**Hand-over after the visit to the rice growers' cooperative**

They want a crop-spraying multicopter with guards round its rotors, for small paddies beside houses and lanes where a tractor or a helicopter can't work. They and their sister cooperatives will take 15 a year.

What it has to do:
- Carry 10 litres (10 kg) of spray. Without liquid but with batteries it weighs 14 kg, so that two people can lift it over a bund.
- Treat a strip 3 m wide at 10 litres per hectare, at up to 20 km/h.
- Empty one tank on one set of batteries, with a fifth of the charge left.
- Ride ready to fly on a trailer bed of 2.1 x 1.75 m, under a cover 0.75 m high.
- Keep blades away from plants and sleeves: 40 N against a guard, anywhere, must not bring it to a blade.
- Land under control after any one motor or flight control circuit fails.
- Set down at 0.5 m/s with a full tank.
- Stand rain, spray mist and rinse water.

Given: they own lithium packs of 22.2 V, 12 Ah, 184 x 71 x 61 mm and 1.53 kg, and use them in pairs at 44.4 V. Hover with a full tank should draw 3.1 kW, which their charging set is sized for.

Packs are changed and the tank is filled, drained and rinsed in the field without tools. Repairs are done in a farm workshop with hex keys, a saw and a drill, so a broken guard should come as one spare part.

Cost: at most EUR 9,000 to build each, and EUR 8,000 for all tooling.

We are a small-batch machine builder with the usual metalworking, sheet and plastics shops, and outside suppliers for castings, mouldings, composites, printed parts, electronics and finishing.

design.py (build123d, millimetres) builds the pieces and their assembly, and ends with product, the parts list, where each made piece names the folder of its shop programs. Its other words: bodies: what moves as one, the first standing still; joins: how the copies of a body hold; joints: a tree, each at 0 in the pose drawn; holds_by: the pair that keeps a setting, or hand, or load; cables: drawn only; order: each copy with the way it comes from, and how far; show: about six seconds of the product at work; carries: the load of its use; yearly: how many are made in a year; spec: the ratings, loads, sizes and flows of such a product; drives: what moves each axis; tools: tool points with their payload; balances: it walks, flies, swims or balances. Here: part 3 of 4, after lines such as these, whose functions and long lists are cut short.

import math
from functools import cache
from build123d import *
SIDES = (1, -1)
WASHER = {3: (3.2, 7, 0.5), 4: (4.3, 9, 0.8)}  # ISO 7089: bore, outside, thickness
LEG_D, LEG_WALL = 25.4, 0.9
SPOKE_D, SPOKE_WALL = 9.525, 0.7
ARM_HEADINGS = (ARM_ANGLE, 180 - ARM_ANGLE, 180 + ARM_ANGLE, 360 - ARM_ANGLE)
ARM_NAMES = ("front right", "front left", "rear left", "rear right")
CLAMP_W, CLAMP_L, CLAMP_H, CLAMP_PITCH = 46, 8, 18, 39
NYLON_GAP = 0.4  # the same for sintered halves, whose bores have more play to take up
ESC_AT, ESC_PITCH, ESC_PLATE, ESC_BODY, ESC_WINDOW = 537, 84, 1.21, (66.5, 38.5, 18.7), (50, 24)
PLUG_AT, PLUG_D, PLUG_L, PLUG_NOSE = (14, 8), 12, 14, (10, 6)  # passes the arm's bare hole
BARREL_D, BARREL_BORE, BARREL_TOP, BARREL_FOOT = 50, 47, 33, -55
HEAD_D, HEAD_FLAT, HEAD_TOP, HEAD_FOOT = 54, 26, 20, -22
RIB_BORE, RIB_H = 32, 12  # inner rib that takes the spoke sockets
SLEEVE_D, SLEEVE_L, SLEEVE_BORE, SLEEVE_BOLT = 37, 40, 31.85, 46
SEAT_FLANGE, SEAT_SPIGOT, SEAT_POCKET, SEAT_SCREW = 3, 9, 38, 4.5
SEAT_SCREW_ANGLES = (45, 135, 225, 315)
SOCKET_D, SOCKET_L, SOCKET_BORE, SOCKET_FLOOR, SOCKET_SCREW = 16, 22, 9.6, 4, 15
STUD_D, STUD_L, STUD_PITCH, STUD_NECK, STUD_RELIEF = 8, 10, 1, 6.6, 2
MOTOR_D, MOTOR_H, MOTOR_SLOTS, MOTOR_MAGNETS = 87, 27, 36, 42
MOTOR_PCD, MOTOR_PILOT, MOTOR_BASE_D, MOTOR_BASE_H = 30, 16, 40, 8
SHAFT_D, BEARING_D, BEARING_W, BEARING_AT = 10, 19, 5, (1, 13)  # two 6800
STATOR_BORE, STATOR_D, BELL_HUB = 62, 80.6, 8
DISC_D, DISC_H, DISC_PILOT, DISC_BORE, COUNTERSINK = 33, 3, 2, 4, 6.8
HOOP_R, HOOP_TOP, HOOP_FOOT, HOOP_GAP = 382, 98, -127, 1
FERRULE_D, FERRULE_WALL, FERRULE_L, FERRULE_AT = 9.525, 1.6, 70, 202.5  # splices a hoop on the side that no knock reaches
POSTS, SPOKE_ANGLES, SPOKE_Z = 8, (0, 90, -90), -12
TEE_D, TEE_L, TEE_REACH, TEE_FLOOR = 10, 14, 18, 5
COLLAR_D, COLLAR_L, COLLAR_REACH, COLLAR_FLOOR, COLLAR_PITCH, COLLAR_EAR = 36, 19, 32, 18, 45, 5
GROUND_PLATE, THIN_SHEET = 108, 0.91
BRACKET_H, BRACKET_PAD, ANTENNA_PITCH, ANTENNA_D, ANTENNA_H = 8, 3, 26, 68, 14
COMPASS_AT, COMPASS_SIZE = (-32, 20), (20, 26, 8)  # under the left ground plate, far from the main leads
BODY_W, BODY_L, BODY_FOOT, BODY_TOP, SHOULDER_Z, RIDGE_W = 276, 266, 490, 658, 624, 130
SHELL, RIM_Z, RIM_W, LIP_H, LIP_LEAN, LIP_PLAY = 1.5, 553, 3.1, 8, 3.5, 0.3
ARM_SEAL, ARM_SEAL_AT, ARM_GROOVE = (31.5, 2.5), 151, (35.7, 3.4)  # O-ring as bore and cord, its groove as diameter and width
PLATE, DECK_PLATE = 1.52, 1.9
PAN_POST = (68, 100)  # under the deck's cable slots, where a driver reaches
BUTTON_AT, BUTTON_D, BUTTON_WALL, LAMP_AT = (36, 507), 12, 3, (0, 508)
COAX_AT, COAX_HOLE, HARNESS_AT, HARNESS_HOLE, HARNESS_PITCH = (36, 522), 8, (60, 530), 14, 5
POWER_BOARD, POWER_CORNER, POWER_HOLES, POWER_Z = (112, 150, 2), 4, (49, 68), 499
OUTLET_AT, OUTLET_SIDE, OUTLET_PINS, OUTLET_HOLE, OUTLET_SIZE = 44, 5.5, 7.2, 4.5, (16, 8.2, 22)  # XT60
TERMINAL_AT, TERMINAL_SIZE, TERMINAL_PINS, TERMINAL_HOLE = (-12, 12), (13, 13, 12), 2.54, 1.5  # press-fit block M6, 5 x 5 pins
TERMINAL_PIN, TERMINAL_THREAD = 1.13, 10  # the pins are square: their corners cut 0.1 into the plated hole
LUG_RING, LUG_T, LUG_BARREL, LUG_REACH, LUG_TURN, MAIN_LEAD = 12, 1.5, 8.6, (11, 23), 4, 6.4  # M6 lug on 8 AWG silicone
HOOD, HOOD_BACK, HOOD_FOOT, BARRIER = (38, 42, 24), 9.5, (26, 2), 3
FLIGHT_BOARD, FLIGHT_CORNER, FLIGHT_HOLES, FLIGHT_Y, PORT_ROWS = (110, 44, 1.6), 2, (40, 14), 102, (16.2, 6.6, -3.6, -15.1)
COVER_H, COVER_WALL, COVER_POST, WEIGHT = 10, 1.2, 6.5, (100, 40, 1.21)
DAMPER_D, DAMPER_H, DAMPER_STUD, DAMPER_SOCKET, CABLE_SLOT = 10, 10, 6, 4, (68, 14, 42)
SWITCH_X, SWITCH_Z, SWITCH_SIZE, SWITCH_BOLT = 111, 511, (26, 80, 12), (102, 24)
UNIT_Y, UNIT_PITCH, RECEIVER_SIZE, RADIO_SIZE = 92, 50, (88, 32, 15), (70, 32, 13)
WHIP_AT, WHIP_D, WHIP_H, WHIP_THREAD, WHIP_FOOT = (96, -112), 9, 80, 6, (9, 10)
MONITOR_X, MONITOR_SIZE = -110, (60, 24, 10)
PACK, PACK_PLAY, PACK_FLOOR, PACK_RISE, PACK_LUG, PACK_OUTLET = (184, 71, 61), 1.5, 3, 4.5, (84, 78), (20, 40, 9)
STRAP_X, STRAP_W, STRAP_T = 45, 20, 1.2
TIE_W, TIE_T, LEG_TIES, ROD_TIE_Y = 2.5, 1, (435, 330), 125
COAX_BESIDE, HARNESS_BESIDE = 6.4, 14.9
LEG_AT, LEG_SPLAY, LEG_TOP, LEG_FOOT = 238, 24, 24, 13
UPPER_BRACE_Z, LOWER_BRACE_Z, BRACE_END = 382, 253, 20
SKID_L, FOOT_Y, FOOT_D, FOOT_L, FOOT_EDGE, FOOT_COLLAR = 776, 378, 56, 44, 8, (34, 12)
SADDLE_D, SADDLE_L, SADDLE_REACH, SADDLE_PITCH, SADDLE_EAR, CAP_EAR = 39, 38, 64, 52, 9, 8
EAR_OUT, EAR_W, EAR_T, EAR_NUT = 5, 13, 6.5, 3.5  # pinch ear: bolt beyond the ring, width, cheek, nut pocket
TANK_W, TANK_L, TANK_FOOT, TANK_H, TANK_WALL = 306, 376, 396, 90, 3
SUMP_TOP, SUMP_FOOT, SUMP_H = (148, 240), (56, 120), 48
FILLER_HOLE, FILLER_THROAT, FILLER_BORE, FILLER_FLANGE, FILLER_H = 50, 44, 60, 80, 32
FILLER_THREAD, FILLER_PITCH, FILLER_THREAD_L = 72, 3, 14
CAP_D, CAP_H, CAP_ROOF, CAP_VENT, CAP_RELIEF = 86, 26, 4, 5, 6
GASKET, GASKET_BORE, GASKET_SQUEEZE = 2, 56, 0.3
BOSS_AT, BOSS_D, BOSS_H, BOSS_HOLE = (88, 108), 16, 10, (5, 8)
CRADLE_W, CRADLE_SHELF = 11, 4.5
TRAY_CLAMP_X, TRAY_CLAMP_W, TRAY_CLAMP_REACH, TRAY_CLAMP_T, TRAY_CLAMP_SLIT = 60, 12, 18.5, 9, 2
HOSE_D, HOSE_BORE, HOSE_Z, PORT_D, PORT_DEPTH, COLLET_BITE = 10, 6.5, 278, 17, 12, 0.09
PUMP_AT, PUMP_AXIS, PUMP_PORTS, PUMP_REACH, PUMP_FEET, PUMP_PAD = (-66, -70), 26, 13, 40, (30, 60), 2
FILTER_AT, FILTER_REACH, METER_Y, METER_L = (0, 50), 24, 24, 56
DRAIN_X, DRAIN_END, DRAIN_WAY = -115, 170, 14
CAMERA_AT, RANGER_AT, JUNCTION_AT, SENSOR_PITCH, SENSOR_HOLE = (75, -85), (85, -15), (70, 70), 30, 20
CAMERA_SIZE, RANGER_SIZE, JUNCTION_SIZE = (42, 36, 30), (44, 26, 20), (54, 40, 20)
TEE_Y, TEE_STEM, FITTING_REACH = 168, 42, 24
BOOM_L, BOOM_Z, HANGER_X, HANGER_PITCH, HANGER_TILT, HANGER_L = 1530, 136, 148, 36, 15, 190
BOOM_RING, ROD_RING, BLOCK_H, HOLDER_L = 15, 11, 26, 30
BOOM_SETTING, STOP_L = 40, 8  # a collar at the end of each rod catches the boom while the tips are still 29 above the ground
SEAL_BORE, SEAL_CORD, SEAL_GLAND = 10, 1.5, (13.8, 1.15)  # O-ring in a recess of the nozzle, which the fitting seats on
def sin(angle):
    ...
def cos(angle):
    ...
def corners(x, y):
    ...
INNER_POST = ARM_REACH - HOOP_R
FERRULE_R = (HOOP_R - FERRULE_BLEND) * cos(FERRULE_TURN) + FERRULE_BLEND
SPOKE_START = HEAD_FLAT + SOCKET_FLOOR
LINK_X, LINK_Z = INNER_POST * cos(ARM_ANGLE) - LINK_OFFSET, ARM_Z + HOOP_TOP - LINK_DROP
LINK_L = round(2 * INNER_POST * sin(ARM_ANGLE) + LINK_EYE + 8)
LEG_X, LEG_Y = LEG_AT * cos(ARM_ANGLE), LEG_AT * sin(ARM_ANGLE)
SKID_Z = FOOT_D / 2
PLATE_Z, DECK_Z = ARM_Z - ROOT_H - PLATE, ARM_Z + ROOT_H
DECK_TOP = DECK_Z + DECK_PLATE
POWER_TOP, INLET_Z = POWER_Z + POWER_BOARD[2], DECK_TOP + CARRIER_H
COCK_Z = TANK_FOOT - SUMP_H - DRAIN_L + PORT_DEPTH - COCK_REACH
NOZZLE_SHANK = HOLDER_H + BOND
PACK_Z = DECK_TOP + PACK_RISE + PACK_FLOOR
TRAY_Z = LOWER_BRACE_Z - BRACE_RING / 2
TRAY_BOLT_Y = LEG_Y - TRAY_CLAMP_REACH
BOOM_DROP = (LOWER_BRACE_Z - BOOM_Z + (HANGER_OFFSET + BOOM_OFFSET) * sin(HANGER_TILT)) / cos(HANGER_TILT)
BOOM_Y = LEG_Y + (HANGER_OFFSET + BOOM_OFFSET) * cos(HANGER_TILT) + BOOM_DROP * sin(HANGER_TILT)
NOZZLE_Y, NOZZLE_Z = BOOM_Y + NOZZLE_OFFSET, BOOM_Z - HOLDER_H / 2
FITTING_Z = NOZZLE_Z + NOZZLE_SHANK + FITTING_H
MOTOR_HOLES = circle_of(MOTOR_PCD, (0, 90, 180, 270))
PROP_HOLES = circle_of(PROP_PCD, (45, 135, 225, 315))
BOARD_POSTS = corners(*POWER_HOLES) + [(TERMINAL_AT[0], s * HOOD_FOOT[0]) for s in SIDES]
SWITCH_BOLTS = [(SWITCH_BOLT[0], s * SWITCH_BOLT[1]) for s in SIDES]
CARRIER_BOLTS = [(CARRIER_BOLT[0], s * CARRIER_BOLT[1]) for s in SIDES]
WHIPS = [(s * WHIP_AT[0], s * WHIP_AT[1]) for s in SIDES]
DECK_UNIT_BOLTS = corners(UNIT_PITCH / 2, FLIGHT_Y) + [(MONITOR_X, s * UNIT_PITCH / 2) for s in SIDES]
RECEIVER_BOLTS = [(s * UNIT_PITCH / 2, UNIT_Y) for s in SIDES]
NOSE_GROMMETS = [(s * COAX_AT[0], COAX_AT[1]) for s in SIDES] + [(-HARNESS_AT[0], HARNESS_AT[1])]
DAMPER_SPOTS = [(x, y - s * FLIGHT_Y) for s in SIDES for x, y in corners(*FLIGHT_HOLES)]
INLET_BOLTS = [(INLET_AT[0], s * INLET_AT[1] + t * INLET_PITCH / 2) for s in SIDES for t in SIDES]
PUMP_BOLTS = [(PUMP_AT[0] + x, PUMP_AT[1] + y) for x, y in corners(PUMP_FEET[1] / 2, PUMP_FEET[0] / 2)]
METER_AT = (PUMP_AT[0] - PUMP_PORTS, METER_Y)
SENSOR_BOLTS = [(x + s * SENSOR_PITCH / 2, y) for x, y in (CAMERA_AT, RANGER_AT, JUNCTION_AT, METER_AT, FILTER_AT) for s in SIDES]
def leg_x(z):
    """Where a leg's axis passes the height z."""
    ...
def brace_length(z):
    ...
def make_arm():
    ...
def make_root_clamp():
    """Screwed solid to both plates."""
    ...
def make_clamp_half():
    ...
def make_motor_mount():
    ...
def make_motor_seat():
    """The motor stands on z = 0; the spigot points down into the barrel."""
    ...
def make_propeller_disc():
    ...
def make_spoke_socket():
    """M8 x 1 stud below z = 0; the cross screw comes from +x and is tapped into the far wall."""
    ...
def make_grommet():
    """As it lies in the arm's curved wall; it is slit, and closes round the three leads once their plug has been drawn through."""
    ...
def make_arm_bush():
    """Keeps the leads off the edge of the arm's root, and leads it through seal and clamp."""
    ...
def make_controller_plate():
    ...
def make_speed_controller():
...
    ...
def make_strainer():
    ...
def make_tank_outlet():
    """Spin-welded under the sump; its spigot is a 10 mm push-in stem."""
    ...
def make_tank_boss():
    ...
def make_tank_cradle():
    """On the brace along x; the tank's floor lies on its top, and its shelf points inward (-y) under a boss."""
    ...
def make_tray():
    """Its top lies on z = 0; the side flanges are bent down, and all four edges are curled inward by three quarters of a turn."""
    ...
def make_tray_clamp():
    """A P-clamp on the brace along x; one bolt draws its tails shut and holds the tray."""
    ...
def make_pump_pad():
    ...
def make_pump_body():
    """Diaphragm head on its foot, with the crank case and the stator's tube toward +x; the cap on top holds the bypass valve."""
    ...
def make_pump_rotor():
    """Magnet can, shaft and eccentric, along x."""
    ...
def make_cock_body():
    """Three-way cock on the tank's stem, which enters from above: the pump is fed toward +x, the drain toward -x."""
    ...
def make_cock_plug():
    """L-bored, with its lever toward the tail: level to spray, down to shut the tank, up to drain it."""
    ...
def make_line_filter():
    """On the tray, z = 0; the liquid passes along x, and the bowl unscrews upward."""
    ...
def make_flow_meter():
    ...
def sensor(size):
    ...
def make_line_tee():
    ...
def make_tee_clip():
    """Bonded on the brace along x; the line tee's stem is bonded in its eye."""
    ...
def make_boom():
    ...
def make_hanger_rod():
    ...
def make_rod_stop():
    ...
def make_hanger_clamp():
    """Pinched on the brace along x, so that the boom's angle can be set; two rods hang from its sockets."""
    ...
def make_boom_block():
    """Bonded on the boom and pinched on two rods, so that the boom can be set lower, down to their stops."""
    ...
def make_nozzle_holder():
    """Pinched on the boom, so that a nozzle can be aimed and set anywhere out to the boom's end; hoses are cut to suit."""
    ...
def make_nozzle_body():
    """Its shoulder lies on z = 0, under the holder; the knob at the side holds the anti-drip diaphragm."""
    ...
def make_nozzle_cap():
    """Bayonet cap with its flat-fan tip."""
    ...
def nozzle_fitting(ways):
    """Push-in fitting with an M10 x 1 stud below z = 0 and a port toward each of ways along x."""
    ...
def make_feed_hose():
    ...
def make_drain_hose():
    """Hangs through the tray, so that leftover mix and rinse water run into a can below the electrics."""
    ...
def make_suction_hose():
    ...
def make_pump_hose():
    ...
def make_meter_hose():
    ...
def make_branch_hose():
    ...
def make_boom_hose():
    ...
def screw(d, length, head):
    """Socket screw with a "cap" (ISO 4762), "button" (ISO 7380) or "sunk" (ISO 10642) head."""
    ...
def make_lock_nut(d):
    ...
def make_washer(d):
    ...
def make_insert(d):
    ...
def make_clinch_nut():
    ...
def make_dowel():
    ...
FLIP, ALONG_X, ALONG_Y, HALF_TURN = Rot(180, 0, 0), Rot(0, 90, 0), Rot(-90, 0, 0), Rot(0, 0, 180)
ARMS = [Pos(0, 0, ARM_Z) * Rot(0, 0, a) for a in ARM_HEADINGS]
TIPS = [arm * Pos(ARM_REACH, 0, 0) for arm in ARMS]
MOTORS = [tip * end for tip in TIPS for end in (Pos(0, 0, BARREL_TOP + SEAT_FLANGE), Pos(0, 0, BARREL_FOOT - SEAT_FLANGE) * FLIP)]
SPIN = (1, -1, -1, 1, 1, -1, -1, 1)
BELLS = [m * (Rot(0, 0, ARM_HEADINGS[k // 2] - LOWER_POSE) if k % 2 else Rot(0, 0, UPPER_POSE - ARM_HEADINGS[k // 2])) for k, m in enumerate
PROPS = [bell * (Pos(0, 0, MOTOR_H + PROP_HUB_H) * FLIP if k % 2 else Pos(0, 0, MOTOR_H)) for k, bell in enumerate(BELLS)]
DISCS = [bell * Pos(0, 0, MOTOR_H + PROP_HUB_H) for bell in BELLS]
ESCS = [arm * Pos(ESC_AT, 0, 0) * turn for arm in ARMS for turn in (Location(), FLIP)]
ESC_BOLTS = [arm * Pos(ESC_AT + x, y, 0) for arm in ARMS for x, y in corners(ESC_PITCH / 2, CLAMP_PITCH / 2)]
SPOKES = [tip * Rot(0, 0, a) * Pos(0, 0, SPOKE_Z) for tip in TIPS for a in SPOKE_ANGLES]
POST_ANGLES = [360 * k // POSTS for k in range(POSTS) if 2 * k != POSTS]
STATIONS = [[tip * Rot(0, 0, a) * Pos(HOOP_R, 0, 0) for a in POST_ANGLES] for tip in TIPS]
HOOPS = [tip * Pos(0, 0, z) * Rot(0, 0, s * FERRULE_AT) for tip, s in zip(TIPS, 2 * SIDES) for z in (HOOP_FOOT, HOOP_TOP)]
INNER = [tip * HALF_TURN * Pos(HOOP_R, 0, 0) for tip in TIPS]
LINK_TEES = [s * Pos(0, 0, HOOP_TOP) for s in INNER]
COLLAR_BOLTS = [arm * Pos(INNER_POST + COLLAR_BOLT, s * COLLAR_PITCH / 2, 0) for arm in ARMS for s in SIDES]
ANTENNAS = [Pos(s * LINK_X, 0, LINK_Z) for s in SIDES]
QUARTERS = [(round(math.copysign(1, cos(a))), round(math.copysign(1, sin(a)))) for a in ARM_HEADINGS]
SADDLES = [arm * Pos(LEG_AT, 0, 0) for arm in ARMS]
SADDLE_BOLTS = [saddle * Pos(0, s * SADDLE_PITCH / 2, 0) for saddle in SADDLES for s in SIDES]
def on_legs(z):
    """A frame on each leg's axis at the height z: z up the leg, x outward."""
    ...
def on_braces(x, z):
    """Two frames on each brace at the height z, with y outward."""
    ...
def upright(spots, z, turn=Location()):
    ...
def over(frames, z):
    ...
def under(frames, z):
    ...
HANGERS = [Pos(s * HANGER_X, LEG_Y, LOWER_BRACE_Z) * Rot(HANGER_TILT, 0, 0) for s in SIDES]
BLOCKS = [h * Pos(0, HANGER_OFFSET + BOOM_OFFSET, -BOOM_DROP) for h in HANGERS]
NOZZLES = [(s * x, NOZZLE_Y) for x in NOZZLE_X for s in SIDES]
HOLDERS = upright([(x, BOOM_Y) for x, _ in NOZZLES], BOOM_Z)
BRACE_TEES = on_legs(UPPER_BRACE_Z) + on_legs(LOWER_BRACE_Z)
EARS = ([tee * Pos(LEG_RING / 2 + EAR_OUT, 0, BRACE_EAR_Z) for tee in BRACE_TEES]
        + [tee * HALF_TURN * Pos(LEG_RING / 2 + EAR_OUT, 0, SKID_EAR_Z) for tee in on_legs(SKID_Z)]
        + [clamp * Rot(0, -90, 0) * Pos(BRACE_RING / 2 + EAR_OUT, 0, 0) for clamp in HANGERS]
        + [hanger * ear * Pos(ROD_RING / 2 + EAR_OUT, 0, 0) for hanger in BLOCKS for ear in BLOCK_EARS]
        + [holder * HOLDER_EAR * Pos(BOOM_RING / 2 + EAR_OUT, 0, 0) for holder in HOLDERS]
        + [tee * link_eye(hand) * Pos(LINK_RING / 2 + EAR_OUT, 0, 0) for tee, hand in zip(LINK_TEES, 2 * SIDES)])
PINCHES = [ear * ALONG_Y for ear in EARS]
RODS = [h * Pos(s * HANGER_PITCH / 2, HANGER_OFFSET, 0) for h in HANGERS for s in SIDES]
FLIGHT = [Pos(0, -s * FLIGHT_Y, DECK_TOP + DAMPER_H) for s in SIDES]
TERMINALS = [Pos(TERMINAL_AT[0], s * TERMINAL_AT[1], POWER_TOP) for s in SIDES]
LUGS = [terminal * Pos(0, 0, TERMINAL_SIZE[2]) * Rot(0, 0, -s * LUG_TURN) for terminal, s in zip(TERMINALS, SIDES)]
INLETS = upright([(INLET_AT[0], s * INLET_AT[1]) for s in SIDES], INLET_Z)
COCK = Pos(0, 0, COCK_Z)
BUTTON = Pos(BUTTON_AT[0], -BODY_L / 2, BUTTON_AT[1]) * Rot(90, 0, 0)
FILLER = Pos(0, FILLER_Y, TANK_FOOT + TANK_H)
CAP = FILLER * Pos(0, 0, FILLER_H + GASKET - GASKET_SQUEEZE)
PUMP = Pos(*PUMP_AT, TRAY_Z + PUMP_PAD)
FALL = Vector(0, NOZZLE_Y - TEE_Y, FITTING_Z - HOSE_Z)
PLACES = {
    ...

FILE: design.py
    "Small insert": (upright(corners(*PAN_POST), PLATE_Z) + upright(BOARD_POSTS, POWER_Z) + LATCH_BOLTS
                     + upright(INLET_BOLTS, INLET_Z) + upright(SWITCH_BOLTS, SWITCH_Z + SWITCH_SIZE[2], FLIP)),
    "Pan screw": upright(corners(*PAN_POST), PLATE_Z + PLATE),
    "Power board": [Pos(0, 0, POWER_Z)],
    "Power outlet": [Pos(0, 0, POWER_TOP) * Rot(0, 0, a) * Pos(OUTLET_AT, s * OUTLET_SIDE, 0) for a in ARM_HEADINGS for s in SIDES],
    "Power terminal": TERMINALS,
    "Ring lug": LUGS,
    "Terminal screw": over(LUGS, LUG_T),
    "Terminal hood": [Pos(TERMINAL_AT[0], 0, POWER_TOP)],
    "Hood screw": upright(BOARD_POSTS[4:], POWER_TOP + HOOD_FOOT[1]),
    "Inlet carrier": [Pos(0, 0, DECK_TOP)],
    "Main switch": [Pos(SWITCH_X, 0, SWITCH_Z)],
    "Switch screw": upright(SWITCH_BOLTS, SWITCH_Z, FLIP),
    "Board screw": upright(BOARD_POSTS[:4], POWER_TOP),
    "Damper screw": upright(DAMPER_SPOTS, DECK_TOP + DAMPER_H + FLIGHT_BOARD[2] + COVER_H + WEIGHT[2]),
    "Stop button": [BUTTON],
    "Button nut": [BUTTON * Pos(0, 0, -BUTTON_WALL) * FLIP],
    "Lamp": [Pos(LAMP_AT[0], SHELL + 1 - BODY_L / 2, LAMP_AT[1]) * Rot(90, 0, 0)],
    "Harness grommet": [Pos(HARNESS_AT[0], BODY_L / 2, HARNESS_AT[1]) * ALONG_Y],
    "Coax grommet": [Pos(x, BODY_L / 2, z) * ALONG_Y for x, z in NOSE_GROMMETS],
    "Drain grommet": [Pos(DRAIN_X, 0, TRAY_Z)],
    "Leg tie": [on_legs(z)[0] * Rot(0, 0, 90) for z in LEG_TIES],
    "Rod tie": [Pos(s * LINK_X, ROD_TIE_Y, LINK_Z) * ALONG_Y * Rot(0, 0, 90 + 90 * s) for s in SIDES],
    "Satellite receiver": [Pos(0, UNIT_Y, PLATE_Z + PLATE)],
    "Radio": upright([(0, -s * FLIGHT_Y) for s in SIDES], DECK_Z, FLIP),
    "Radio antenna": upright(WHIPS, DECK_TOP),
    "Antenna nut": upright(WHIPS, DECK_Z, FLIP),
    "Pack monitor": [Pos(MONITOR_X, 0, DECK_TOP) * Rot(0, 0, 90)],
    "Compass": [ANTENNAS[1] * Pos(*COMPASS_AT, BRACKET_H) * FLIP],
    "Unit screw": (upright(RECEIVER_BOLTS, PLATE_Z, FLIP) + upright(DECK_UNIT_BOLTS[:4], DECK_TOP) + upright(DECK_UNIT_BOLTS[4:], DECK_Z, FLIP)
                   + upright(SENSOR_BOLTS, TRAY_Z - THIN_SHEET, FLIP)),
    "Damper": upright(DAMPER_SPOTS, DECK_TOP),
    "Flight board": FLIGHT,
    "Board cover": over(FLIGHT, FLIGHT_BOARD[2]),
    "Board weight": over(FLIGHT, FLIGHT_BOARD[2] + COVER_H),
    "Battery tray": [Pos(0, 0, DECK_TOP)],
    "Battery socket": INLETS,
    "Battery plug": INLETS,
    "Deck screw": upright(corners(*PACK_LUG) + CARRIER_BOLTS, DECK_TOP + 3) + upright(INLET_BOLTS, INLET_Z + 3),
    "Battery": upright([(0, s * PACK[1] / 2) for s in SIDES], PACK_Z),
    "Battery strap": upright([(s * STRAP_X, 0) for s in SIDES], PACK_Z),
    "Motor mount": TIPS,
    "Mount bolt": [tip * Pos(-SLEEVE_BOLT, 0, SLEEVE_D / 2) for tip in TIPS],
    "Grommet": ESCS,
    "Controller plate": [esc * Pos(0, 0, CLAMP_H) for esc in ESCS],
    "Speed controller": [esc * Pos(0, 0, CLAMP_H + ESC_PLATE) for esc in ESCS],
    "Controller plug": [esc * Pos(PLUG_AT[0], ESC_BODY[1] / 2, CLAMP_H + ESC_PLATE + PLUG_AT[1]) * ALONG_Y for esc in ESCS],
    "Controller bolt": [bolt * Pos(0, 0, CLAMP_H + ESC_PLATE) for bolt in ESC_BOLTS],
    "Small nut": ([tip * Pos(-SLEEVE_BOLT, 0, -SLEEVE_D / 2) * FLIP for tip in TIPS] + [bolt * Pos(0, 0, -CLAMP_H - ESC_PLATE) * FLIP for bolt in ESC_BOLTS]
                  + upright(PUMP_BOLTS + corners(TRAY_CLAMP_X, TRAY_BOLT_Y), TRAY_Z - THIN_SHEET, FLIP)
                  + under(COLLAR_BOLTS, NYLON_GAP + COLLAR_EAR + WASHER[3][2])),
    "Motor seat": MOTORS,
    "Seat screw": [m * Rot(0, 0, a) * Pos(BARREL_D / 2, 0, -SEAT_FLANGE - SEAT_SCREW) * ALONG_X for m in MOTORS for a in SEAT_SCREW_ANGLES],
    "Motor screw": [m * Pos(x, y, -SEAT_FLANGE) * FLIP for m in MOTORS for x, y in MOTOR_HOLES],
    "Motor base": MOTORS,
    "Motor stator": MOTORS,
    "Motor bearing": [m * Pos(0, 0, z) for m in MOTORS for z in BEARING_AT],
    "Motor bell": BELLS,
    "Propeller CCW": [p for p, spin in zip(PROPS, SPIN) if spin > 0],
    "Propeller CW": [p for p, spin in zip(PROPS, SPIN) if spin < 0],
    "Propeller disc": DISCS,
    "Propeller screw": [disc * Pos(x, y, DISC_H - 0.04) for disc in DISCS for x, y in PROP_HOLES],
    "Spoke socket": [s * Pos(HEAD_FLAT, 0, 0) * ALONG_X * Rot(0, 0, 90) for s in SPOKES],
    "Spoke": [s * Pos(SPOKE_START, 0, 0) * ALONG_X * Rot(0, 0, 90) for s in SPOKES],
    "Spoke screw": [s * Pos(HEAD_FLAT + SOCKET_SCREW, SOCKET_D / 2, 0) * ALONG_Y for s in SPOKES],
    "Spoke tee": [s * Pos(HOOP_R, 0, 0) for s in SPOKES],
    "Post collar": [arm * Pos(INNER_POST, 0, 0) * turn for arm in ARMS for turn in (Location(), FLIP)],
    "Collar bolt": over(COLLAR_BOLTS, NYLON_GAP + COLLAR_EAR + WASHER[3][2]),
    "Small washer": over(COLLAR_BOLTS, NYLON_GAP + COLLAR_EAR) + under(COLLAR_BOLTS, NYLON_GAP + COLLAR_EAR),
    "Post": [s * Pos(0, 0, HOOP_FOOT + TEE_FLOOR) for ring in STATIONS for s in ring],
    "Lower post": [s * Pos(0, 0, HOOP_FOOT + TEE_FLOOR) for s in INNER],
    "Upper post": [s * Pos(0, 0, COLLAR_FLOOR) for s in INNER],
    "Hoop": HOOPS,
    "Hoop ferrule": [hoop * Pos(FERRULE_R, -FERRULE_L / 2, 0) * ALONG_Y for hoop in HOOPS],
    "Hoop tee": [p for ring, inner in zip(STATIONS, INNER)
                 for p in [s * Pos(0, 0, HOOP_FOOT) * FLIP for s in [*ring, inner]] + [s * Pos(0, 0, HOOP_TOP) for s in ring]],
    "Right link tee": LINK_TEES[0::2],
    "Left link tee": LINK_TEES[1::2],
    "Link rod": [a * Pos(0, -LINK_L / 2, 0) * ALONG_Y for a in ANTENNAS],
    "Antenna bracket": ANTENNAS,
    "Ground plate": [a * Pos(0, 0, BRACKET_H) for a in ANTENNAS],
    "Antenna": [a * Pos(0, 0, BRACKET_H + THIN_SHEET) for a in ANTENNAS],
    "Antenna screw": [a * Pos(s * ANTENNA_PITCH / 2, 0, BRACKET_H - BRACKET_PAD) * FLIP for a in ANTENNAS for s in SIDES],
    "Right leg saddle": SADDLES[0::2],
    "Left leg saddle": SADDLES[1::2],
    "Saddle cap": SADDLES,
    "Saddle sleeve": over(SADDLE_BOLTS, -SADDLE_EAR),
    "Saddle screw": over(SADDLE_BOLTS, NYLON_GAP + CAP_EAR + WASHER[4][2]),
    "Large insert": upright(corners(*BOSS_AT), TANK_FOOT - BOSS_H, FLIP),
    "Leg": [leg * Pos(0, 0, LEG_FOOT) for leg in on_legs(SKID_Z)],
    "Brace tee": BRACE_TEES,
    "Upper brace": [Pos(-brace_length(UPPER_BRACE_Z) / 2, s * LEG_Y, UPPER_BRACE_Z) * ALONG_X for s in SIDES],
    "Lower brace": [Pos(-brace_length(LOWER_BRACE_Z) / 2, s * LEG_Y, LOWER_BRACE_Z) * ALONG_X for s in SIDES],
    "Skid tee": on_legs(SKID_Z),
    "Skid": [Pos(s * leg_x(SKID_Z), -SKID_L / 2, SKID_Z) * ALONG_Y for s in SIDES],
    "Foot": [Pos(sx * leg_x(SKID_Z), sy * FOOT_Y, SKID_Z) * Rot(-90 * sy, 0, 0) for sx, sy in QUARTERS],
    "Pinch bolt": over(PINCHES, EAR_T + WASHER[4][2]),
    "Large washer": over(PINCHES, EAR_T) + over(SADDLE_BOLTS, NYLON_GAP + CAP_EAR) + under(SADDLE_BOLTS, NYLON_GAP + SADDLE_EAR),
    "Large nut": [ear * Pos(0, -EAR_T, 0) * Rot(90, 0, 0) for ear in EARS] + under(SADDLE_BOLTS, NYLON_GAP + SADDLE_EAR + WASHER[4][2]),
    "Tank": [Pos(0, 0, TANK_FOOT)],
    "Filler neck": [FILLER],
    "Strainer": [FILLER * Pos(0, 0, FILLER_H)],
    "Cap gasket": [FILLER * Pos(0, 0, FILLER_H - GASKET_SQUEEZE)],
    "Filler cap": [CAP],
    "Vent valve": [CAP],
    "Tank outlet": [Pos(0, 0, TANK_FOOT - SUMP_H)],
    "Tank boss": upright(corners(*BOSS_AT), TANK_FOOT - BOSS_H),
    "Tank cradle": on_braces(BOSS_AT[0], UPPER_BRACE_Z),
    "Tank screw": upright(corners(*BOSS_AT), TANK_FOOT - BOSS_H - CRADLE_SHELF, FLIP),
    "Tray": [Pos(0, 0, TRAY_Z)],
    "Tray clamp": on_braces(TRAY_CLAMP_X, LOWER_BRACE_Z),
    "Tray bolt": upright(corners(TRAY_CLAMP_X, TRAY_BOLT_Y), TRAY_Z + TRAY_CLAMP_T),
    "Pump pad": [Pos(*PUMP_AT, TRAY_Z)],
    "Pump body": [PUMP],
    "Pump rotor": [PUMP * Pos(0, 0, PUMP_AXIS)],
    "Pump bolt": upright(PUMP_BOLTS, TRAY_Z + PUMP_PAD + 3),
    "Cock body": [COCK],
    "Cock plug": [COCK],
    "Line filter": [Pos(*FILTER_AT, TRAY_Z)],
    "Flow meter": [Pos(*METER_AT, TRAY_Z)],
    "Camera": [Pos(*CAMERA_AT, TRAY_Z)],
    "Height sensor": [Pos(*RANGER_AT, TRAY_Z)],
    "Junction box": [Pos(*JUNCTION_AT, TRAY_Z)],
    "Tee clip": [Pos(0, LEG_Y, LOWER_BRACE_Z)],
    "Line tee": [Pos(0, TEE_Y, HOSE_Z)],
    "Hanger clamp": HANGERS,
    "Hanger rod": over(RODS, -HANGER_L),
    "Rod stop": over(RODS, -BOOM_DROP - BLOCK_H / 2 - BOOM_SETTING - STOP_L),
    "Boom block": BLOCKS,
    "Boom": [Pos(-BOOM_L / 2, BOOM_Y, BOOM_Z) * ALONG_X],

    "Nozzle holder": HOLDERS,
    "Nozzle body": upright(NOZZLES, NOZZLE_Z),
    "Nozzle cap": upright(NOZZLES, NOZZLE_Z),
    "Nozzle seal": upright(NOZZLES, NOZZLE_Z + NOZZLE_SHANK - SEAL_GLAND[1] / 2),
    "Nozzle tee": upright(NOZZLES[:2], NOZZLE_Z + NOZZLE_SHANK),
    "Nozzle elbow": [Pos(x, y, NOZZLE_Z + NOZZLE_SHANK) * Rot(0, 0, 0 if x > 0 else 180) for x, y in NOZZLES[2:]],
    "Feed hose": [COCK * Rot(math.degrees(math.atan2(HOSE_Z - COCK_Z, FILTER_AT[1])), 0, 0)],
    "Drain hose": [COCK * Rot(90, 0, 0)],
    "Suction hose": [Pos(0, 0, HOSE_Z)],
    "Pump hose": [Pos(0, 0, HOSE_Z)],
    "Meter hose": [Pos(0, 0, HOSE_Z)],
    "Branch hose": [Location(Plane((0, TEE_Y, HOSE_Z), x_dir=(s, 0, 0), z_dir=Vector(s, 0, 0).cross(FALL))) for s in SIDES],
    "Boom hose": [Location(Plane((0, NOZZLE_Y, FITTING_Z), x_dir=(s, 0, 0), z_dir=(0, -s, 0))) for s in SIDES],
}


def placed(name, piece):
    return [place * piece for place in PLACES[name]]


if __name__ == "__main__":
    assembly = Compound(children=[
        *placed("Belly pan", make_belly_pan()),  # Belly pan
        *placed("Rim gasket", make_rim_gasket()),  # Rim gasket
        *placed("Breather", make_breather()),  # Breather
        *placed("Canopy", make_canopy()),  # Canopy
        *placed("Latch base", make_latch_base()),  # Latch base
        *placed("Latch lever", make_latch_lever()),  # Latch lever
        *placed("Latch screw", screw(3, 6, "button")),  # Latch screw
        *placed("Bottom plate", make_bottom_plate()),  # Bottom plate
        *placed("Deck", make_deck()),  # Deck
        *placed("Arm", make_arm()),  # Arm
        *placed("Arm bush", make_arm_bush()),  # Arm bush
        *placed("Arm seal", o_ring(*ARM_SEAL)),  # Arm seal
        *placed("Root clamp", make_root_clamp()),  # Root clamp
        *placed("Root pinch screw", screw(4, 20, "cap")),  # Root pinch screw
        *placed("Lock screw", screw(3, 8, "button")),  # Lock screw
        *placed("Clamp half", make_clamp_half()),  # Clamp half
        *placed("Dowel", make_dowel()),  # Dowel
        *placed("Root bolt", screw(3, 8, "button")),  # Root bolt
        *placed("Clinch nut", make_clinch_nut()),  # Clinch nut
        *placed("Small insert", make_insert(3)),  # Small insert
        *placed("Pan screw", screw(3, 6, "button")),  # Pan screw
        *placed("Power board", make_power_board()),  # Power board
        *placed("Power outlet", make_power_outlet()),  # Power outlet
        *placed("Power terminal", make_power_terminal()),  # Power terminal
        *placed("Ring lug", make_ring_lug()),  # Ring lug
        *placed("Terminal screw", screw(6, 10, "button")),  # Terminal screw
        *placed("Terminal hood", make_terminal_hood()),  # Terminal hood
        *placed("Hood screw", screw(3, 8, "button")),  # Hood screw
        *placed("Inlet carrier", make_inlet_carrier()),  # Inlet carrier
        *placed("Main switch", make_main_switch()),  # Main switch
        *placed("Switch screw", screw(3, 16, "button")),  # Switch screw
        *placed("Board screw", screw(3, 6, "button")),  # Board screw
        *placed("Damper screw", screw(3, 16, "button")),  # Damper screw
        *placed("Stop button", make_stop_button()),  # Stop button
        *placed("Button nut", panel_nut(BUTTON_D, 15)),  # Button nut
        *placed("Lamp", make_lamp()),  # Lamp
        *placed("Harness grommet", wall_grommet(HARNESS_HOLE, [(4, -HARNESS_PITCH / 2), (3, HARNESS_PITCH / 2)])),  # Harness grommet
        *placed("Coax grommet", wall_grommet(COAX_HOLE, [(3, 0)])),  # Coax grommet
        *placed("Drain grommet", wall_grommet(DRAIN_WAY, [(HOSE_D, 0)], THIN_SHEET)),  # Drain grommet
        *placed("Leg tie", cable_tie(LEG_D / 2, 4.9, 13)),  # Leg tie
        *placed("Rod tie", cable_tie(SPOKE_D / 2, 3.2, COAX_BESIDE)),  # Rod tie
        *placed("Satellite receiver", case(RECEIVER_SIZE, 3, UNIT_PITCH)),  # Satellite receiver
        *placed("Radio", case(RADIO_SIZE, 3, UNIT_PITCH)),  # Radio
        *placed("Radio antenna", make_radio_antenna()),  # Radio antenna
        *placed("Antenna nut", panel_nut(WHIP_THREAD, WHIP_FOOT[0])),  # Antenna nut
        *placed("Pack monitor", case(MONITOR_SIZE, 2, UNIT_PITCH)),  # Pack monitor
        *placed("Compass", case(COMPASS_SIZE)),  # Compass
        *placed("Unit screw", screw(3, 6, "button")),  # Unit screw
        *placed("Damper", make_damper()),  # Damper
        *placed("Flight board", make_flight_board()),  # Flight board
        *placed("Board cover", make_board_cover()),  # Board cover
        *placed("Board weight", make_board_weight()),  # Board weight
        *placed("Battery tray", make_battery_tray()),  # Battery tray
        *placed("Battery socket", make_battery_socket()),  # Battery socket
        *placed("Battery plug", make_battery_plug()),  # Battery plug
        *placed("Deck screw", screw(3, 8, "button")),  # Deck screw
        *placed("Battery", make_battery()),  # Battery
        *placed("Battery strap", make_battery_strap()),  # Battery strap
        *placed("Motor mount", make_motor_mount()),  # Motor mount
        *placed("Mount bolt", screw(3, 45, "cap")),  # Mount bolt
        *placed("Grommet", make_grommet()),  # Grommet
        *placed("Controller plate", make_controller_plate()),  # Controller plate
        *placed("Speed controller", make_speed_controller()),  # Speed controller
        *placed("Controller plug", make_controller_plug()),  # Controller plug
        *placed("Controller bolt", screw(3, 45, "cap")),  # Controller bolt
        *placed("Small nut", make_lock_nut(3)),  # Small nut
        *placed("Motor seat", make_motor_seat()),  # Motor seat
        *placed("Seat screw", screw(3, 6, "button")),  # Seat screw
        *placed("Motor screw", screw(4, 10, "cap")),  # Motor screw
        *placed("Motor base", make_motor_base()),  # Motor base
        *placed("Motor stator", make_motor_stator()),  # Motor stator
        *placed("Motor bearing", make_motor_bearing()),  # Motor bearing
        *placed("Motor bell", make_motor_bell()),  # Motor bell
        *placed("Propeller CCW", make_propeller_ccw()),  # Propeller CCW
        *placed("Propeller CW", make_propeller_cw()),  # Propeller CW
        *placed("Propeller disc", make_propeller_disc()),  # Propeller disc
        *placed("Propeller screw", screw(3, 20, "sunk")),  # Propeller screw
        *placed("Spoke socket", make_spoke_socket()),  # Spoke socket
        *placed("Spoke", make_spoke()),  # Spoke
        *placed("Spoke screw", screw(3, 16, "button")),  # Spoke screw
        *placed("Spoke tee", make_spoke_tee()),  # Spoke tee
        *placed("Post collar", make_post_collar()),  # Post collar
        *placed("Collar bolt", screw(3, 16, "button")),  # Collar bolt
        *placed("Small washer", make_washer(3)),  # Small washer
        *placed("Post", make_post()),  # Post
        *placed("Lower post", make_lower_post()),  # Lower post
        *placed("Upper post", make_upper_post()),  # Upper post
        *placed("Hoop", make_hoop()),  # Hoop
        *placed("Hoop ferrule", make_hoop_ferrule()),  # Hoop ferrule
        *placed("Hoop tee", make_hoop_tee()),  # Hoop tee
        *placed("Right link tee", make_right_link_tee()),  # Right link tee
        *placed("Left link tee", make_left_link_tee()),  # Left link tee
        *placed("Link rod", make_link_rod()),  # Link rod
        *placed("Antenna bracket", make_antenna_bracket()),  # Antenna bracket
        *placed("Ground plate", make_ground_plate()),  # Ground plate
        *placed("Antenna", make_antenna()),  # Antenna
        *placed("Antenna screw", screw(3, 10, "button")),  # Antenna screw
        *placed("Right leg saddle", make_right_leg_saddle()),  # Right leg saddle
        *placed("Left leg saddle", make_left_leg_saddle()),  # Left leg saddle
        *placed("Saddle cap", make_saddle_cap()),  # Saddle cap
        *placed("Saddle sleeve", make_saddle_sleeve()),  # Saddle sleeve
        *placed("Saddle screw", screw(4, 25, "cap")),  # Saddle screw
        *placed("Large insert", make_insert(4)),  # Large insert
        *placed("Leg", make_leg()),  # Leg
        *placed("Brace tee", make_brace_tee()),  # Brace tee
        *placed("Upper brace", make_upper_brace()),  # Upper brace
        *placed("Lower brace", make_lower_brace()),  # Lower brace
        *placed("Skid tee", make_skid_tee()),  # Skid tee
        *placed("Skid", make_skid()),  # Skid
        *placed("Foot", make_foot()),  # Foot
        *placed("Pinch bolt", screw(4, 20, "button")),  # Pinch bolt
        *placed("Large washer", make_washer(4)),  # Large washer
        *placed("Large nut", make_lock_nut(4)),  # Large nut
        *placed("Tank", make_tank()),  # Tank
        *placed("Filler neck", make_filler_neck()),  # Filler neck
        *placed("Strainer", make_strainer()),  # Strainer
        *placed("Cap gasket", make_cap_gasket()),  # Cap gasket
        *placed("Filler cap", make_filler_cap()),  # Filler cap
        *placed("Vent valve", make_vent_valve()),  # Vent valve
        *placed("Tank outlet", make_tank_outlet()),  # Tank outlet
        *placed("Tank boss", make_tank_boss()),  # Tank boss
        *placed("Tank cradle", make_tank_cradle()),  # Tank cradle
        *placed("Tank screw", screw(4, 10, "cap")),  # Tank screw
        *placed("Tray", make_tray()),  # Tray
        *placed("Tray clamp", make_tray_clamp()),  # Tray clamp
        *placed("Tray bolt", screw(3, 16, "button")),  # Tray bolt
        *placed("Pump pad", make_pump_pad()),  # Pump pad
        *placed("Pump body", make_pump_body()),  # Pump body
        *placed("Pump rotor", make_pump_rotor()),  # Pump rotor
        *placed("Pump bolt", screw(3, 12, "button")),  # Pump bolt
        *placed("Cock body", make_cock_body()),  # Cock body
        *placed("Cock plug", make_cock_plug()),  # Cock plug
        *placed("Line filter", make_line_filter()),  # Line filter
        *placed("Flow meter", make_flow_meter()),  # Flow meter
        *placed("Camera", sensor(CAMERA_SIZE)),  # Camera
        *placed("Height sensor", sensor(RANGER_SIZE)),  # Height sensor
        *placed("Junction box", case(JUNCTION_SIZE, 4, SENSOR_PITCH)),  # Junction box
        *placed("Tee clip", make_tee_clip()),  # Tee clip
        *placed("Line tee", make_line_tee()),  # Line tee
        *placed("Hanger clamp", make_hanger_clamp()),  # Hanger clamp
        *placed("Hanger rod", make_hanger_rod()),  # Hanger rod
        *placed("Rod stop", make_rod_stop()),  # Rod stop
        *placed("Boom block", make_boom_block()),  # Boom block
        *placed("Boom", make_boom()),  # Boom
        *placed("Nozzle holder", make_nozzle_holder()),  # Nozzle holder
        *placed("Nozzle body", make_nozzle_body()),  # Nozzle body
        *placed("Nozzle cap", make_nozzle_cap()),  # Nozzle cap
        *placed("Nozzle seal", o_ring(SEAL_BORE, SEAL_CORD)),  # Nozzle seal
        *placed("Nozzle tee", nozzle_fitting(SIDES)),  # Nozzle tee
        *placed("Nozzle elbow", nozzle_fitting((-1,))),  # Nozzle elbow
        *placed("Feed hose", make_feed_hose()),  # Feed hose
        *placed("Drain hose", make_drain_hose()),  # Drain hose
        *placed("Suction hose", make_suction_hose()),  # Suction hose
        *placed("Pump hose", make_pump_hose()),  # Pump hose
        *placed("Meter hose", make_meter_hose()),  # Meter hose
        *placed("Branch hose", make_branch_hose()),  # Branch hose
        *placed("Boom hose", make_boom_hose()),  # Boom hose
    ])


# ---------------------------------------------------------------- product
def made(name, material, finish, **more):
    return {name: {"folder": name.lower().replace(" ", "_"), "material": material, "finish": finish, **more}}


def bought(name, sold_as, finish, grams, material="ABS", **more):
    return {name: {"bought": sold_as, "finish": finish, "material": material, "grams": grams, **more}}


def thread(d, pitch, start, end, male=False):
    return {"male": male, "d": d, "pitch": pitch, "from": list(start), "to": list(end)}


def tapped(spots, z0, z1, d=3, pitch=0.5):
    return [thread(d, pitch, (x, y, z0), (x, y, z1)) for x, y in spots]


def two_holes(pitch):
    return tapped([(s * pitch / 2, 0) for s in SIDES], 0, 7)


ALLOY, STRONG, SHEET = "aluminium 6061-T6", "aluminium 7075-T6", "aluminium 5052-H32"
BLACK, NYLON, CREAM, WHITE = "#26272b anodised", "#202124 plastic", "#e6d3a3 plastic", "#f0f0ec plastic"
MOTOR = "brushless outrunner motor 87 x 27, 100 rpm/V, 44.4 V 25 A"
PUMP_UNIT = "brushless motor 44.4 V 25 W with speed-controlled driver and diaphragm pump head, up to 1.5 l/min at 3 bar, with bypass valve 3.5 bar"
NOZZLE = "anti-drip spray nozzle, bayonet cap and flat-fan tip 110-0067"
LATCH = "over-centre draw latch with safety spring, 200 N"
TANK_COCK = "three-way plug cock, L bore, 10 mm push-in ports"
HOSE_NAMES = ("Feed hose", "Drain hose", "Suction hose", "Pump hose", "Meter hose", "Branch hose", "Boom hose")
# A2 against spray and rain. Screws that end in no lock nut go in with thread-locking compound; none of them is undone in daily work.
# Bolts on nylon have washers, and take 0.3 N m unless a sleeve stands in the ears
FASTENERS = {
    "Mount bolt": "ISO4762 M3x45", "Controller bolt": "ISO4762 M3x45", "Motor screw": "ISO4762 M4x10", "Tank screw": "ISO4762 M4x10",
    "Root pinch screw": "ISO4762 M4x20", "Saddle screw": "ISO4762 M4x25", "Propeller screw": "ISO10642 M3x20",
    **dict.fromkeys(("Pan screw", "Latch screw", "Board screw", "Unit screw", "Seat screw"), "ISO7380 M3x6"),
    **dict.fromkeys(("Root bolt", "Lock screw", "Deck screw", "Hood screw"), "ISO7380 M3x8"),
    **dict.fromkeys(("Spoke screw", "Damper screw", "Tray bolt", "Switch screw", "Collar bolt"), "ISO7380 M3x16"),
    "Antenna screw": "ISO7380 M3x10", "Pump bolt": "ISO7380 M3x12", "Pinch bolt": "ISO7380 M4x20", "Terminal screw": "ISO7380 M6x10",
    "Small nut": "ISO10511 M3", "Large nut": "ISO10511 M4", "Small washer": "ISO7089 M3", "Large washer": "ISO7089 M4",
    "Clinch nut": "CLINCH M3", "Dowel": "ISO2338 3x6"}
PIECES = {name: entry for group in [
    *[made(name, STRONG, BLACK) for name in ("Arm", "Leg", "Upper brace", "Lower brace", "Skid", "Spoke", "Post", "Upper post", "Lower post", "Link rod",
                                             "Boom", "Hanger rod")],
    *[made(name, ALLOY, BLACK) for name in ("Bottom plate", "Deck", "Root clamp", "Controller plate", "Clamp half", "Motor seat", "Propeller disc")],
    *[made(name, "PA12", NYLON) for name in ("Belly pan", "Battery tray", "Inlet carrier", "Terminal hood", "Board cover", "Hoop tee", "Right link tee",
                                             "Left link tee", "Spoke tee", "Post collar", "Antenna bracket", "Right leg saddle", "Left leg saddle",
                                             "Saddle cap", "Brace tee", "Skid tee", "Tray clamp", "Tee clip", "Hanger clamp", "Rod stop", "Boom block",
                                             "Nozzle holder")],
    *[made(name, "HDPE", CREAM) for name in ("Tank", "Tank outlet", "Tank boss")],
    made("Canopy", "PA12", "#2b2d31 plastic"),
    made("Tank cradle", "PA12", CREAM),
    made("Motor mount", ALLOY, BLACK, threads=[thread(STUD_D, STUD_PITCH, (HEAD_FLAT * cos(a), HEAD_FLAT * sin(a), SPOKE_Z),
                                                      (RIB_BORE / 2 * cos(a), RIB_BORE / 2 * sin(a), SPOKE_Z)) for a in SPOKE_ANGLES]),
    made("Spoke socket", ALLOY, BLACK, threads=[thread(STUD_D, STUD_PITCH, (0, 0, -STUD_L), (0, 0, -STUD_RELIEF), male=True)]),
    made("Hoop ferrule", STRONG, "#e9ecd0 paint"),
    made("Board weight", "stainless steel 304", "stainless steel"),
    made("Rim gasket", "foam", "black rubber"),
    made("Ground plate", SHEET, "aluminium"),
    made("Tray", SHEET, "white paint"),
    made("Foot", "foam", "black rubber"),
    made("Filler neck", "HDPE", WHITE, threads=[thread(FILLER_THREAD, FILLER_PITCH, (0, 0, FILLER_H), (0, 0, FILLER_H - FILLER_THREAD_L), male=True)]),
    made("Filler cap", "PP", WHITE, threads=[thread(FILLER_THREAD, FILLER_PITCH, (0, 0, CAP_ROOF - CAP_H), (0, 0, -CAP_RELIEF))]),
    made("Cap gasket", "rubber EPDM", "black rubber"),
    made("Pump pad", "rubber EPDM", "black rubber"),
    made("Power board", "FR4", "green plastic"),
    made("Flight board", "FR4", "green plastic"),
    bought("Motor base", MOTOR, BLACK, 42, ALLOY, threads=tapped(MOTOR_HOLES, 0, MOTOR_BASE_H, 4, 0.7)),
    bought("Motor stator", MOTOR, "copper", 108, "copper"),
    bought("Motor bearing", MOTOR, "steel", 5, "bearing steel 100Cr6"),
    bought("Motor bell", MOTOR, BLACK, 80, ALLOY, threads=tapped(PROP_HOLES, MOTOR_H, MOTOR_H - BELL_HUB)),
    bought("Propeller CCW", "carbon propeller 28 x 9.2 inch, anticlockwise", "#17181a plastic", 85, "carbon fibre"),
    bought("Propeller CW", "carbon propeller 28 x 9.2 inch, clockwise", "#17181a plastic", 85, "carbon fibre"),
    bought("Hoop", "pultruded solid glass-fibre rod 6 mm, 2400 long", "#e9ecd0 plastic", 132, "glass fibre"),
    bought("Speed controller", "potted brushless speed controller for 12 cells, 52 V 60 A, with two CAN inputs and a sealed socket", "#2a2022 paint", 74, ALLOY),
    bought("Controller plug", "sealed keyed plug 12 mm, two poles of 30 A and five signal poles", NYLON, 5, "PA6"),
    bought("Grommet", "slit sealing grommet for a 14 mm hole, 1 mm wall, three leads", "black rubber", 0.8, "rubber EPDM"),
    bought("Harness grommet", "slit sealing grommet for a 14 mm hole, 1.5 mm wall, two leads", "black rubber", 1, "rubber EPDM"),
    bought("Coax grommet", "slit sealing grommet for an 8 mm hole, 1.5 mm wall, one lead", "black rubber", 0.4, "rubber EPDM"),
    bought("Drain grommet", "grommet for a 14 mm hole, 1 mm wall, bore 10", "black rubber", 0.5, "rubber EPDM"),
    bought("Breather", "self-adhesive membrane vent 29 mm, open 20 mm, on polyester backing, IP67", WHITE, 0.3, "PET"),
    bought("Latch base", LATCH, NYLON, 4, "PA6-GF30"),
    bought("Latch lever", LATCH, NYLON, 5, "PA6-GF30"),
    bought("Saddle sleeve", "spacer sleeve 6 x 4.3 x 17", "aluminium", 0.6, ALLOY),
    *[bought(name, "cable tie 140 x 2.5", finish, 0.4, "PA6", flexible=True) for name, finish in (("Leg tie", WHITE), ("Rod tie", NYLON))],
    bought("Arm bush", "open ribbed cable bush for a 30 mm bore", NYLON, 1.4, "PA6"),
    bought("Vent valve", "snap-in duckbill air valve for a 5 mm hole", "black rubber", 0.3, "rubber EPDM"),
    {"Nozzle seal": {"bought": "ORING 10x1.5", "material": "rubber FKM"}, "Arm seal": {"bought": "ORING 31.5x2.5", "material": "rubber EPDM"}},
    bought("Battery", "lithium polymer pack 22.2 V 12 Ah, 15 C steady and 30 C for seconds, with thermistor, cell lead and a protection board that "
                      "stops charging but only warns in flight", "#3b4a66 plastic", 1530),
    bought("Pack monitor", "CAN cell and temperature monitor for two six-cell packs, 5 V 0.3 W", "grey plastic", 15, threads=two_holes(UNIT_PITCH)),
    bought("Battery strap", "hook-and-loop battery strap 20 x 500", "black fabric", 10, "fabric", flexible=True),
    bought("Battery socket", "QS8 panel socket, 110 A steady and 300 A for seconds", NYLON, 20, "PA6"),
    bought("Battery plug", "QS8 keyed plug, 110 A steady and 300 A for seconds", NYLON, 18, "PA6"),
    bought("Power outlet", "XT60 keyed board socket with its plug, 60 A", "yellow plastic", 7, "PA6"),
    bought("Power terminal", "press-fit board terminal M6, 250 A", "brass", 16, "brass C360",
           threads=tapped([(0, 0)], TERMINAL_SIZE[2], TERMINAL_SIZE[2] - TERMINAL_THREAD, 6, 1)),
    bought("Ring lug", "crimp ring lug M6 for 8 AWG", "copper", 4, "copper"),
    bought("Main switch", "potted solid-state anti-spark main switch 60 V 200 A with fuse, current sensor and CAN port", BLACK, 55, ALLOY),
    bought("Stop button", "latching stop button 12 mm, IP67, 60 V 1 A, normally closed", "red plastic", 6,
           threads=[thread(BUTTON_D, 0.75, (0, 0, 0), (0, 0, -12), male=True)]),
    bought("Button nut", "panel nut M12 x 0.75", "brass", 2, "brass C360", threads=[thread(BUTTON_D, 0.75, (0, 0, 0), (0, 0, 2.5))]),
    {"Lamp": {"bought": "LED 5", "finish": "green plastic"}},
    bought("Damper", "hollow silicone damper ball 10 x 10, 0.3 N/mm, M3 stud and M3 socket", "black rubber", 1.2, "silicone",
           threads=[thread(3, 0.5, (0, 0, 0), (0, 0, -DAMPER_STUD), male=True), thread(3, 0.5, (0, 0, DAMPER_H), (0, 0, DAMPER_H - DAMPER_SOCKET))]),
    bought("Satellite receiver", "dual-antenna RTK receiver 5 V 1.5 W with two ports", "grey paint", 45, threads=two_holes(UNIT_PITCH)),
    bought("Radio", "2.4 GHz radio modem 5 V 1 W with antenna socket", "grey plastic", 25, threads=two_holes(UNIT_PITCH)),
    bought("Radio antenna", "2.4 GHz sleeve dipole 80 mm with bulkhead foot", NYLON, 8,
           threads=[thread(WHIP_THREAD, 0.75, (0, 0, 0), (0, 0, -DECK_PLATE - 4), male=True)]),
    bought("Antenna nut", "panel nut M6 x 0.75", "brass", 0.7, "brass C360", threads=[thread(WHIP_THREAD, 0.75, (0, 0, 0), (0, 0, 2.5))]),
    bought("Compass", "potted CAN compass 5 V 0.2 W", NYLON, 7),
    bought("Antenna", "active satellite antenna 68 mm, 3.3 V", "#33363c plastic", 45, threads=two_holes(ANTENNA_PITCH)),
    bought("Camera", "field camera 5 V 1.5 W", NYLON, 35, threads=two_holes(SENSOR_PITCH)),
    bought("Height sensor", "laser height sensor 5 V 0.6 W", NYLON, 20, threads=two_holes(SENSOR_PITCH)),
    bought("Junction box", "sealed CAN junction box 60 V 3 A with pump speed output, and a 5 V converter on a feed of its own", "#3a3f48 plastic", 30, threads=two_holes(SENSOR_PITCH)),
    bought("Flow meter", "turbine flow meter 5 V, 10 mm push-in ports", "#8d939c plastic", 28, "acetal (POM)", threads=two_holes(SENSOR_PITCH)),
    bought("Pump body", PUMP_UNIT, "#4a525e plastic", 170, "PA6-GF30"),
    bought("Pump rotor", PUMP_UNIT, "#39404b paint", 55, "mild steel S235"),
    bought("Cock body", TANK_COCK, WHITE, 26, "PP"),
    bought("Cock plug", TANK_COCK, NYLON, 6, "acetal (POM)"),
    bought("Line filter", "line filter 80 mesh with empty sensor 5 V, 10 mm push-in ports", NYLON, 28, "PP", threads=two_holes(SENSOR_PITCH)),
    bought("Strainer", "filler strainer basket 58 x 80", NYLON, 17, "PP"),
    bought("Line tee", "push-in union tee 10 mm", WHITE, 14, "PBT-GF30"),
    bought("Nozzle body", NOZZLE, NYLON, 22, "acetal (POM)", threads=[thread(10, 1, (0, 0, NOZZLE_SHANK - SEAL_GLAND[1]), (0, 0, NOZZLE_SHANK - 10))]),
    bought("Nozzle cap", NOZZLE, WHITE, 7, "acetal (POM)"),
    bought("Nozzle tee", "swivelling push-in tee 10 mm, stud M10 x 1", WHITE, 14, "PBT-GF30", threads=[thread(10, 1, (0, 0, 0), (0, 0, -8), male=True)]),
    bought("Nozzle elbow", "swivelling push-in elbow 10 mm, stud M10 x 1", WHITE, 11, "PBT-GF30", threads=[thread(10, 1, (0, 0, 0), (0, 0, -8), male=True)]),
    *[bought(name, "polyurethane hose 10 x 6.5", "#efe4dc plastic", grams, "TPU", flexible=True, tube=HOSE_D)
      for name, grams in zip(HOSE_NAMES, (7, 12, 7, 3, 8, 15, 16))],
    {name: {"bought": size, "material": "stainless steel 304", "finish": "stainless steel"} for name, size in FASTENERS.items()},
    {"Small insert": {"bought": "INSERT M3x4"}, "Large insert": {"bought": "INSERT M4x6"}},
] for name, entry in group.items()}


def one(name, k=0):
    return f"{name}-{k + 1}"


def span(k, count):
    """The k-th run of count copies."""
    return range(k * count, (k + 1) * count)


def propeller(k):
    return ("Propeller CCW" if SPIN[k] > 0 else "Propeller CW"), SPIN[:k].count(SPIN[k])


def handed(name, k):
    """The right or left piece of arm k."""
    return ("Left " if k % 2 else "Right ") + name, k // 2


def way_of(place, way):
    return [round(v, 4) for v in (place * Pos(way)).position - place.position]


def spot(place, point=(0, 0, 0)):
    return [round(v, 3) for v in (place * Pos(point)).position]


ROTORS = [f"{arm} {end} rotor" for arm in ARM_NAMES for end in ("upper", "lower")]
LATCH_NAMES = ("tail latch", "nose latch")
RING_TEES = 2 * POSTS - 1
PAN_INSERTS = len(corners(*PAN_POST) + BOARD_POSTS + LATCH_BOLTS)
# "weld" is spin welding, and "glue" is epoxy, heat-conducting under the speed controllers, elastic in the feet, and tape under gasket, breathers
#   and compass
JOINS = [
    *[[one("Clinch nut", k), "Deck-1", "press"] for k in range(len(PLACES["Clinch nut"]))],
    *[[one("Small insert", k), "Belly pan-1" if k < PAN_INSERTS else "Inlet carrier-1", "press"] for k in range(len(PLACES["Small insert"]))],
    *[[one(name, k), "Power board-1", how] for name, how in (("Power outlet", "solder"), ("Power terminal", "press")) for k in range(len(PLACES[name]))],
    *[[name, "Belly pan-1", "glue"] for name in ("Lamp-1", "Rim gasket-1", "Breather-1", "Breather-2")],
    ["Compass-1", "Ground plate-2", "glue"], ["Tee clip-1", "Lower brace-1", "glue"], ["Line tee-1", "Tee clip-1", "glue"],
    ["Filler neck-1", "Tank-1", "weld"], ["Tank outlet-1", "Tank-1", "weld"], ["Cock body-1", "Tank outlet-1", "press"],
    *[[f"{name}-1", f"{end}-1", "press"] for name, *ends in (
        ("Feed hose", "Cock body", "Line filter"), ("Drain hose", "Cock body"), ("Suction hose", "Line filter", "Pump body"),
        ("Pump hose", "Pump body", "Flow meter"), ("Meter hose", "Flow meter", "Line tee")) for end in ends]]
for k in range(2):
    JOINS += [[one("Battery plug", k), one("Battery socket", k), "press"], [one("Antenna bracket", k), one("Link rod", k), "glue"],
              [one("Rod tie", k), one("Link rod", k), "tie"], [one("Leg tie", k), "Leg-1", "tie"],
              [one("Hanger clamp", k), "Lower brace-1", "clamp"], [one("Boom block", k), "Boom-1", "glue"],
              [one("Branch hose", k), "Line tee-1", "press"], [one("Branch hose", k), one("Nozzle tee", k), "press"],
              [one("Boom hose", k), one("Nozzle tee", k), "press"], [one("Boom hose", k), one("Nozzle elbow", k), "press"],
              *[[one("Battery strap", k), held, "tie"] for held in ("Battery-1", "Battery-2", "Battery tray-1")]]
for k, (sx, sy) in enumerate(QUARTERS):
    arm, saddle, link, frame, side = one("Arm", k), one(*handed("leg saddle", k)), one(*handed("link tee", k)), int(sy < 0), int(sx < 0)
    tees = [one("Hoop tee", t) for t in span(k, RING_TEES)]
    JOINS += [
        [one("Motor mount", k), arm, "glue"], [one("Root clamp", k), arm, "clamp"], [one("Arm bush", k), arm, "press"],
        *[[one("Dowel", d), one("Root clamp", k), "press"] for d in span(k, 2)], [link, one("Link rod", side), "clamp"],
        *[[tee, one("Hoop", 2 * k + (t >= POSTS)), "glue"] for t, tee in enumerate(tees)], [link, one("Hoop", 2 * k + 1), "glue"],
        *[[one("Post", p), tees[t + first], "glue"] for t, p in enumerate(span(k, POSTS - 1)) for first in (0, POSTS)],
        [one("Lower post", k), tees[POSTS - 1], "glue"], [one("Upper post", k), link, "glue"],
        *[[one("Hoop ferrule", h), one("Hoop", h), "glue"] for h in span(k, 2)],
        *[[one(post, k), one("Post collar", c), "glue"] for post, c in zip(("Upper post", "Lower post"), span(k, 2))],
        *[[one("Spoke tee", s), held, "glue"] for s, a in zip(span(k, 3), SPOKE_ANGLES)
          for held in (one("Spoke", s), one("Post", k * (POSTS - 1) + POST_ANGLES.index(a % 360)))],
        *[[one("Speed controller", m), one(name, m), how] for m in span(k, 2) for name, how in (("Controller plate", "glue"), ("Controller plug", "press"))],
        [one("Leg", k), saddle, "glue"],
        *[[one(tee, t), one("Leg", k), "clamp"] for tee, t in (("Brace tee", k), ("Brace tee", k + 4), ("Skid tee", k))],
        [one("Brace tee", k), one("Upper brace", frame), "glue"], [one("Brace tee", k + 4), one("Lower brace", frame), "glue"],
        [one("Skid tee", k), one("Skid", side), "glue"], [one("Foot", k), one("Skid", side), "glue"],
        [one("Tank boss", k), "Tank-1", "weld"], [one("Large insert", k), one("Tank boss", k), "press"],
        [one("Tank cradle", k), one("Upper brace", k // 2), "glue"], [one("Tray clamp", k), one("Lower brace", k // 2), "clamp"],
        [one("Hanger rod", k), one("Hanger clamp", k // 2), "glue"], [one("Hanger rod", k), one("Boom block", k // 2), "clamp"],
        [one("Rod stop", k), one("Hanger rod", k), "glue"], [one("Nozzle holder", k), "Boom-1", "clamp"]]


# ---------------------------------------------------------------- order of assembly
UP, DOWN, OUT, IN = (0, 0, 1), (0, 0, -1), (1, 0, 0), (-1, 0, 0)


def put(name, ks=None, way=UP, travel=30):
    """Steps for copies of one piece, each coming along way in its own frame; those that come the same way share a step."""
    steps = {}
    for k in range(len(PLACES[name])) if ks is None else [ks] if isinstance(ks, int) else ks:
        steps.setdefault(tuple(way_of(PLACES[name][k], way)), []).append(one(name, k))
    return [{"put": names, "from": list(direction), "travel": travel} for direction, names in steps.items()]


def laid(name, ks=None, how="threaded"):
    return [{"put": [one(name, k)], "in_place": how} for k in (range(len(PLACES[name])) if ks is None else ks)]


def first(*names):
    return [{"put": list(names)}]


def group(name, steps):
    return [{"group": name, "steps": steps}]


def fit(name, way, travel):
    return [{"put": ["@" + name], "from": list(way), "travel": travel}]


def unit(names, k, way, travel=30):
    """The parts of one bought unit, in one step."""
    return [{"put": [one(name, k) for name in names], "from": way_of(PLACES[names[0]][k], way), "travel": travel}]


def pinch(ears, travel=30):
    return put("Large nut", ears, travel=travel) + put("Large washer", ears) + put("Pinch bolt", ears)


def motor_group(m):
    return group(f"motor {m + 1}", first(one("Motor base", m), one("Motor stator", m), one("Motor bell", m), *[one("Motor bearing", b) for b in span(m, 2)])
                 + put("Motor seat", m, DOWN) + put("Motor screw", span(m, 4)))


def hoop_groups(k):
    """Tees and ferrule are threaded on while a hoop is still a straight rod."""
    tees = [one("Hoop tee", t) for t in span(k, RING_TEES)]

    def ring(h, beads):
        return first(one("Hoop", h)) + [{"put": [one("Hoop ferrule", h), *beads], "along": one("Hoop", h)}]

    return (group(f"lower hoop {k + 1}", ring(2 * k, tees[:POSTS]) + put("Post", span(k, POSTS - 1)) + put("Lower post", k) + put("Post collar", 2 * k + 1, DOWN))
            + group(f"upper hoop {k + 1}", ring(2 * k + 1, tees[POSTS:] + [one(*handed("link tee", k))]) + put("Upper post", k, DOWN)
                    + put("Post collar", 2 * k, DOWN)))


def arm_group(k):
    steps = first(one("Arm", k)) + put("Arm bush", k, DOWN)
    steps += put("Grommet", span(k, 2), (0, 1, 0)) + put("Motor mount", k, OUT, 60)
    steps += put("Mount bolt", k, travel=60) + put("Small nut", k) + put("Spoke socket", span(k, 3))
    steps += put("Clamp half", span(k, 4)) + put("Controller plate", span(k, 2)) + put("Speed controller", span(k, 2))
    steps += put("Controller bolt", span(k, 4), travel=60) + put("Small nut", [4 + n for n in span(k, 4)]) + put("Controller plug", span(k, 2))
    for m in span(k, 2):
        steps += motor_group(m) + fit(f"motor {m + 1}", way_of(MOTORS[m], UP), 30) + put("Seat screw", span(m, 4))
    steps += put("Spoke", span(k, 3)) + put("Spoke screw", span(k, 3)) + put("Spoke tee", span(k, 3), OUT)
    for m in span(k, 2):
        steps += put(*propeller(m), DOWN if m % 2 else UP) + put("Propeller disc", m) + put("Propeller screw", span(m, 4))
    steps += hoop_groups(k) + fit(f"lower hoop {k + 1}", DOWN, 240) + fit(f"upper hoop {k + 1}", UP, 40)
    steps += put("Small washer", [8 * end + w for end in (0, 1) for w in span(k, 2)]) + put("Collar bolt", span(k, 2)) + put("Small nut", [28 + n for n in span(k, 2)])
    return group(f"{ARM_NAMES[k]} arm", steps)
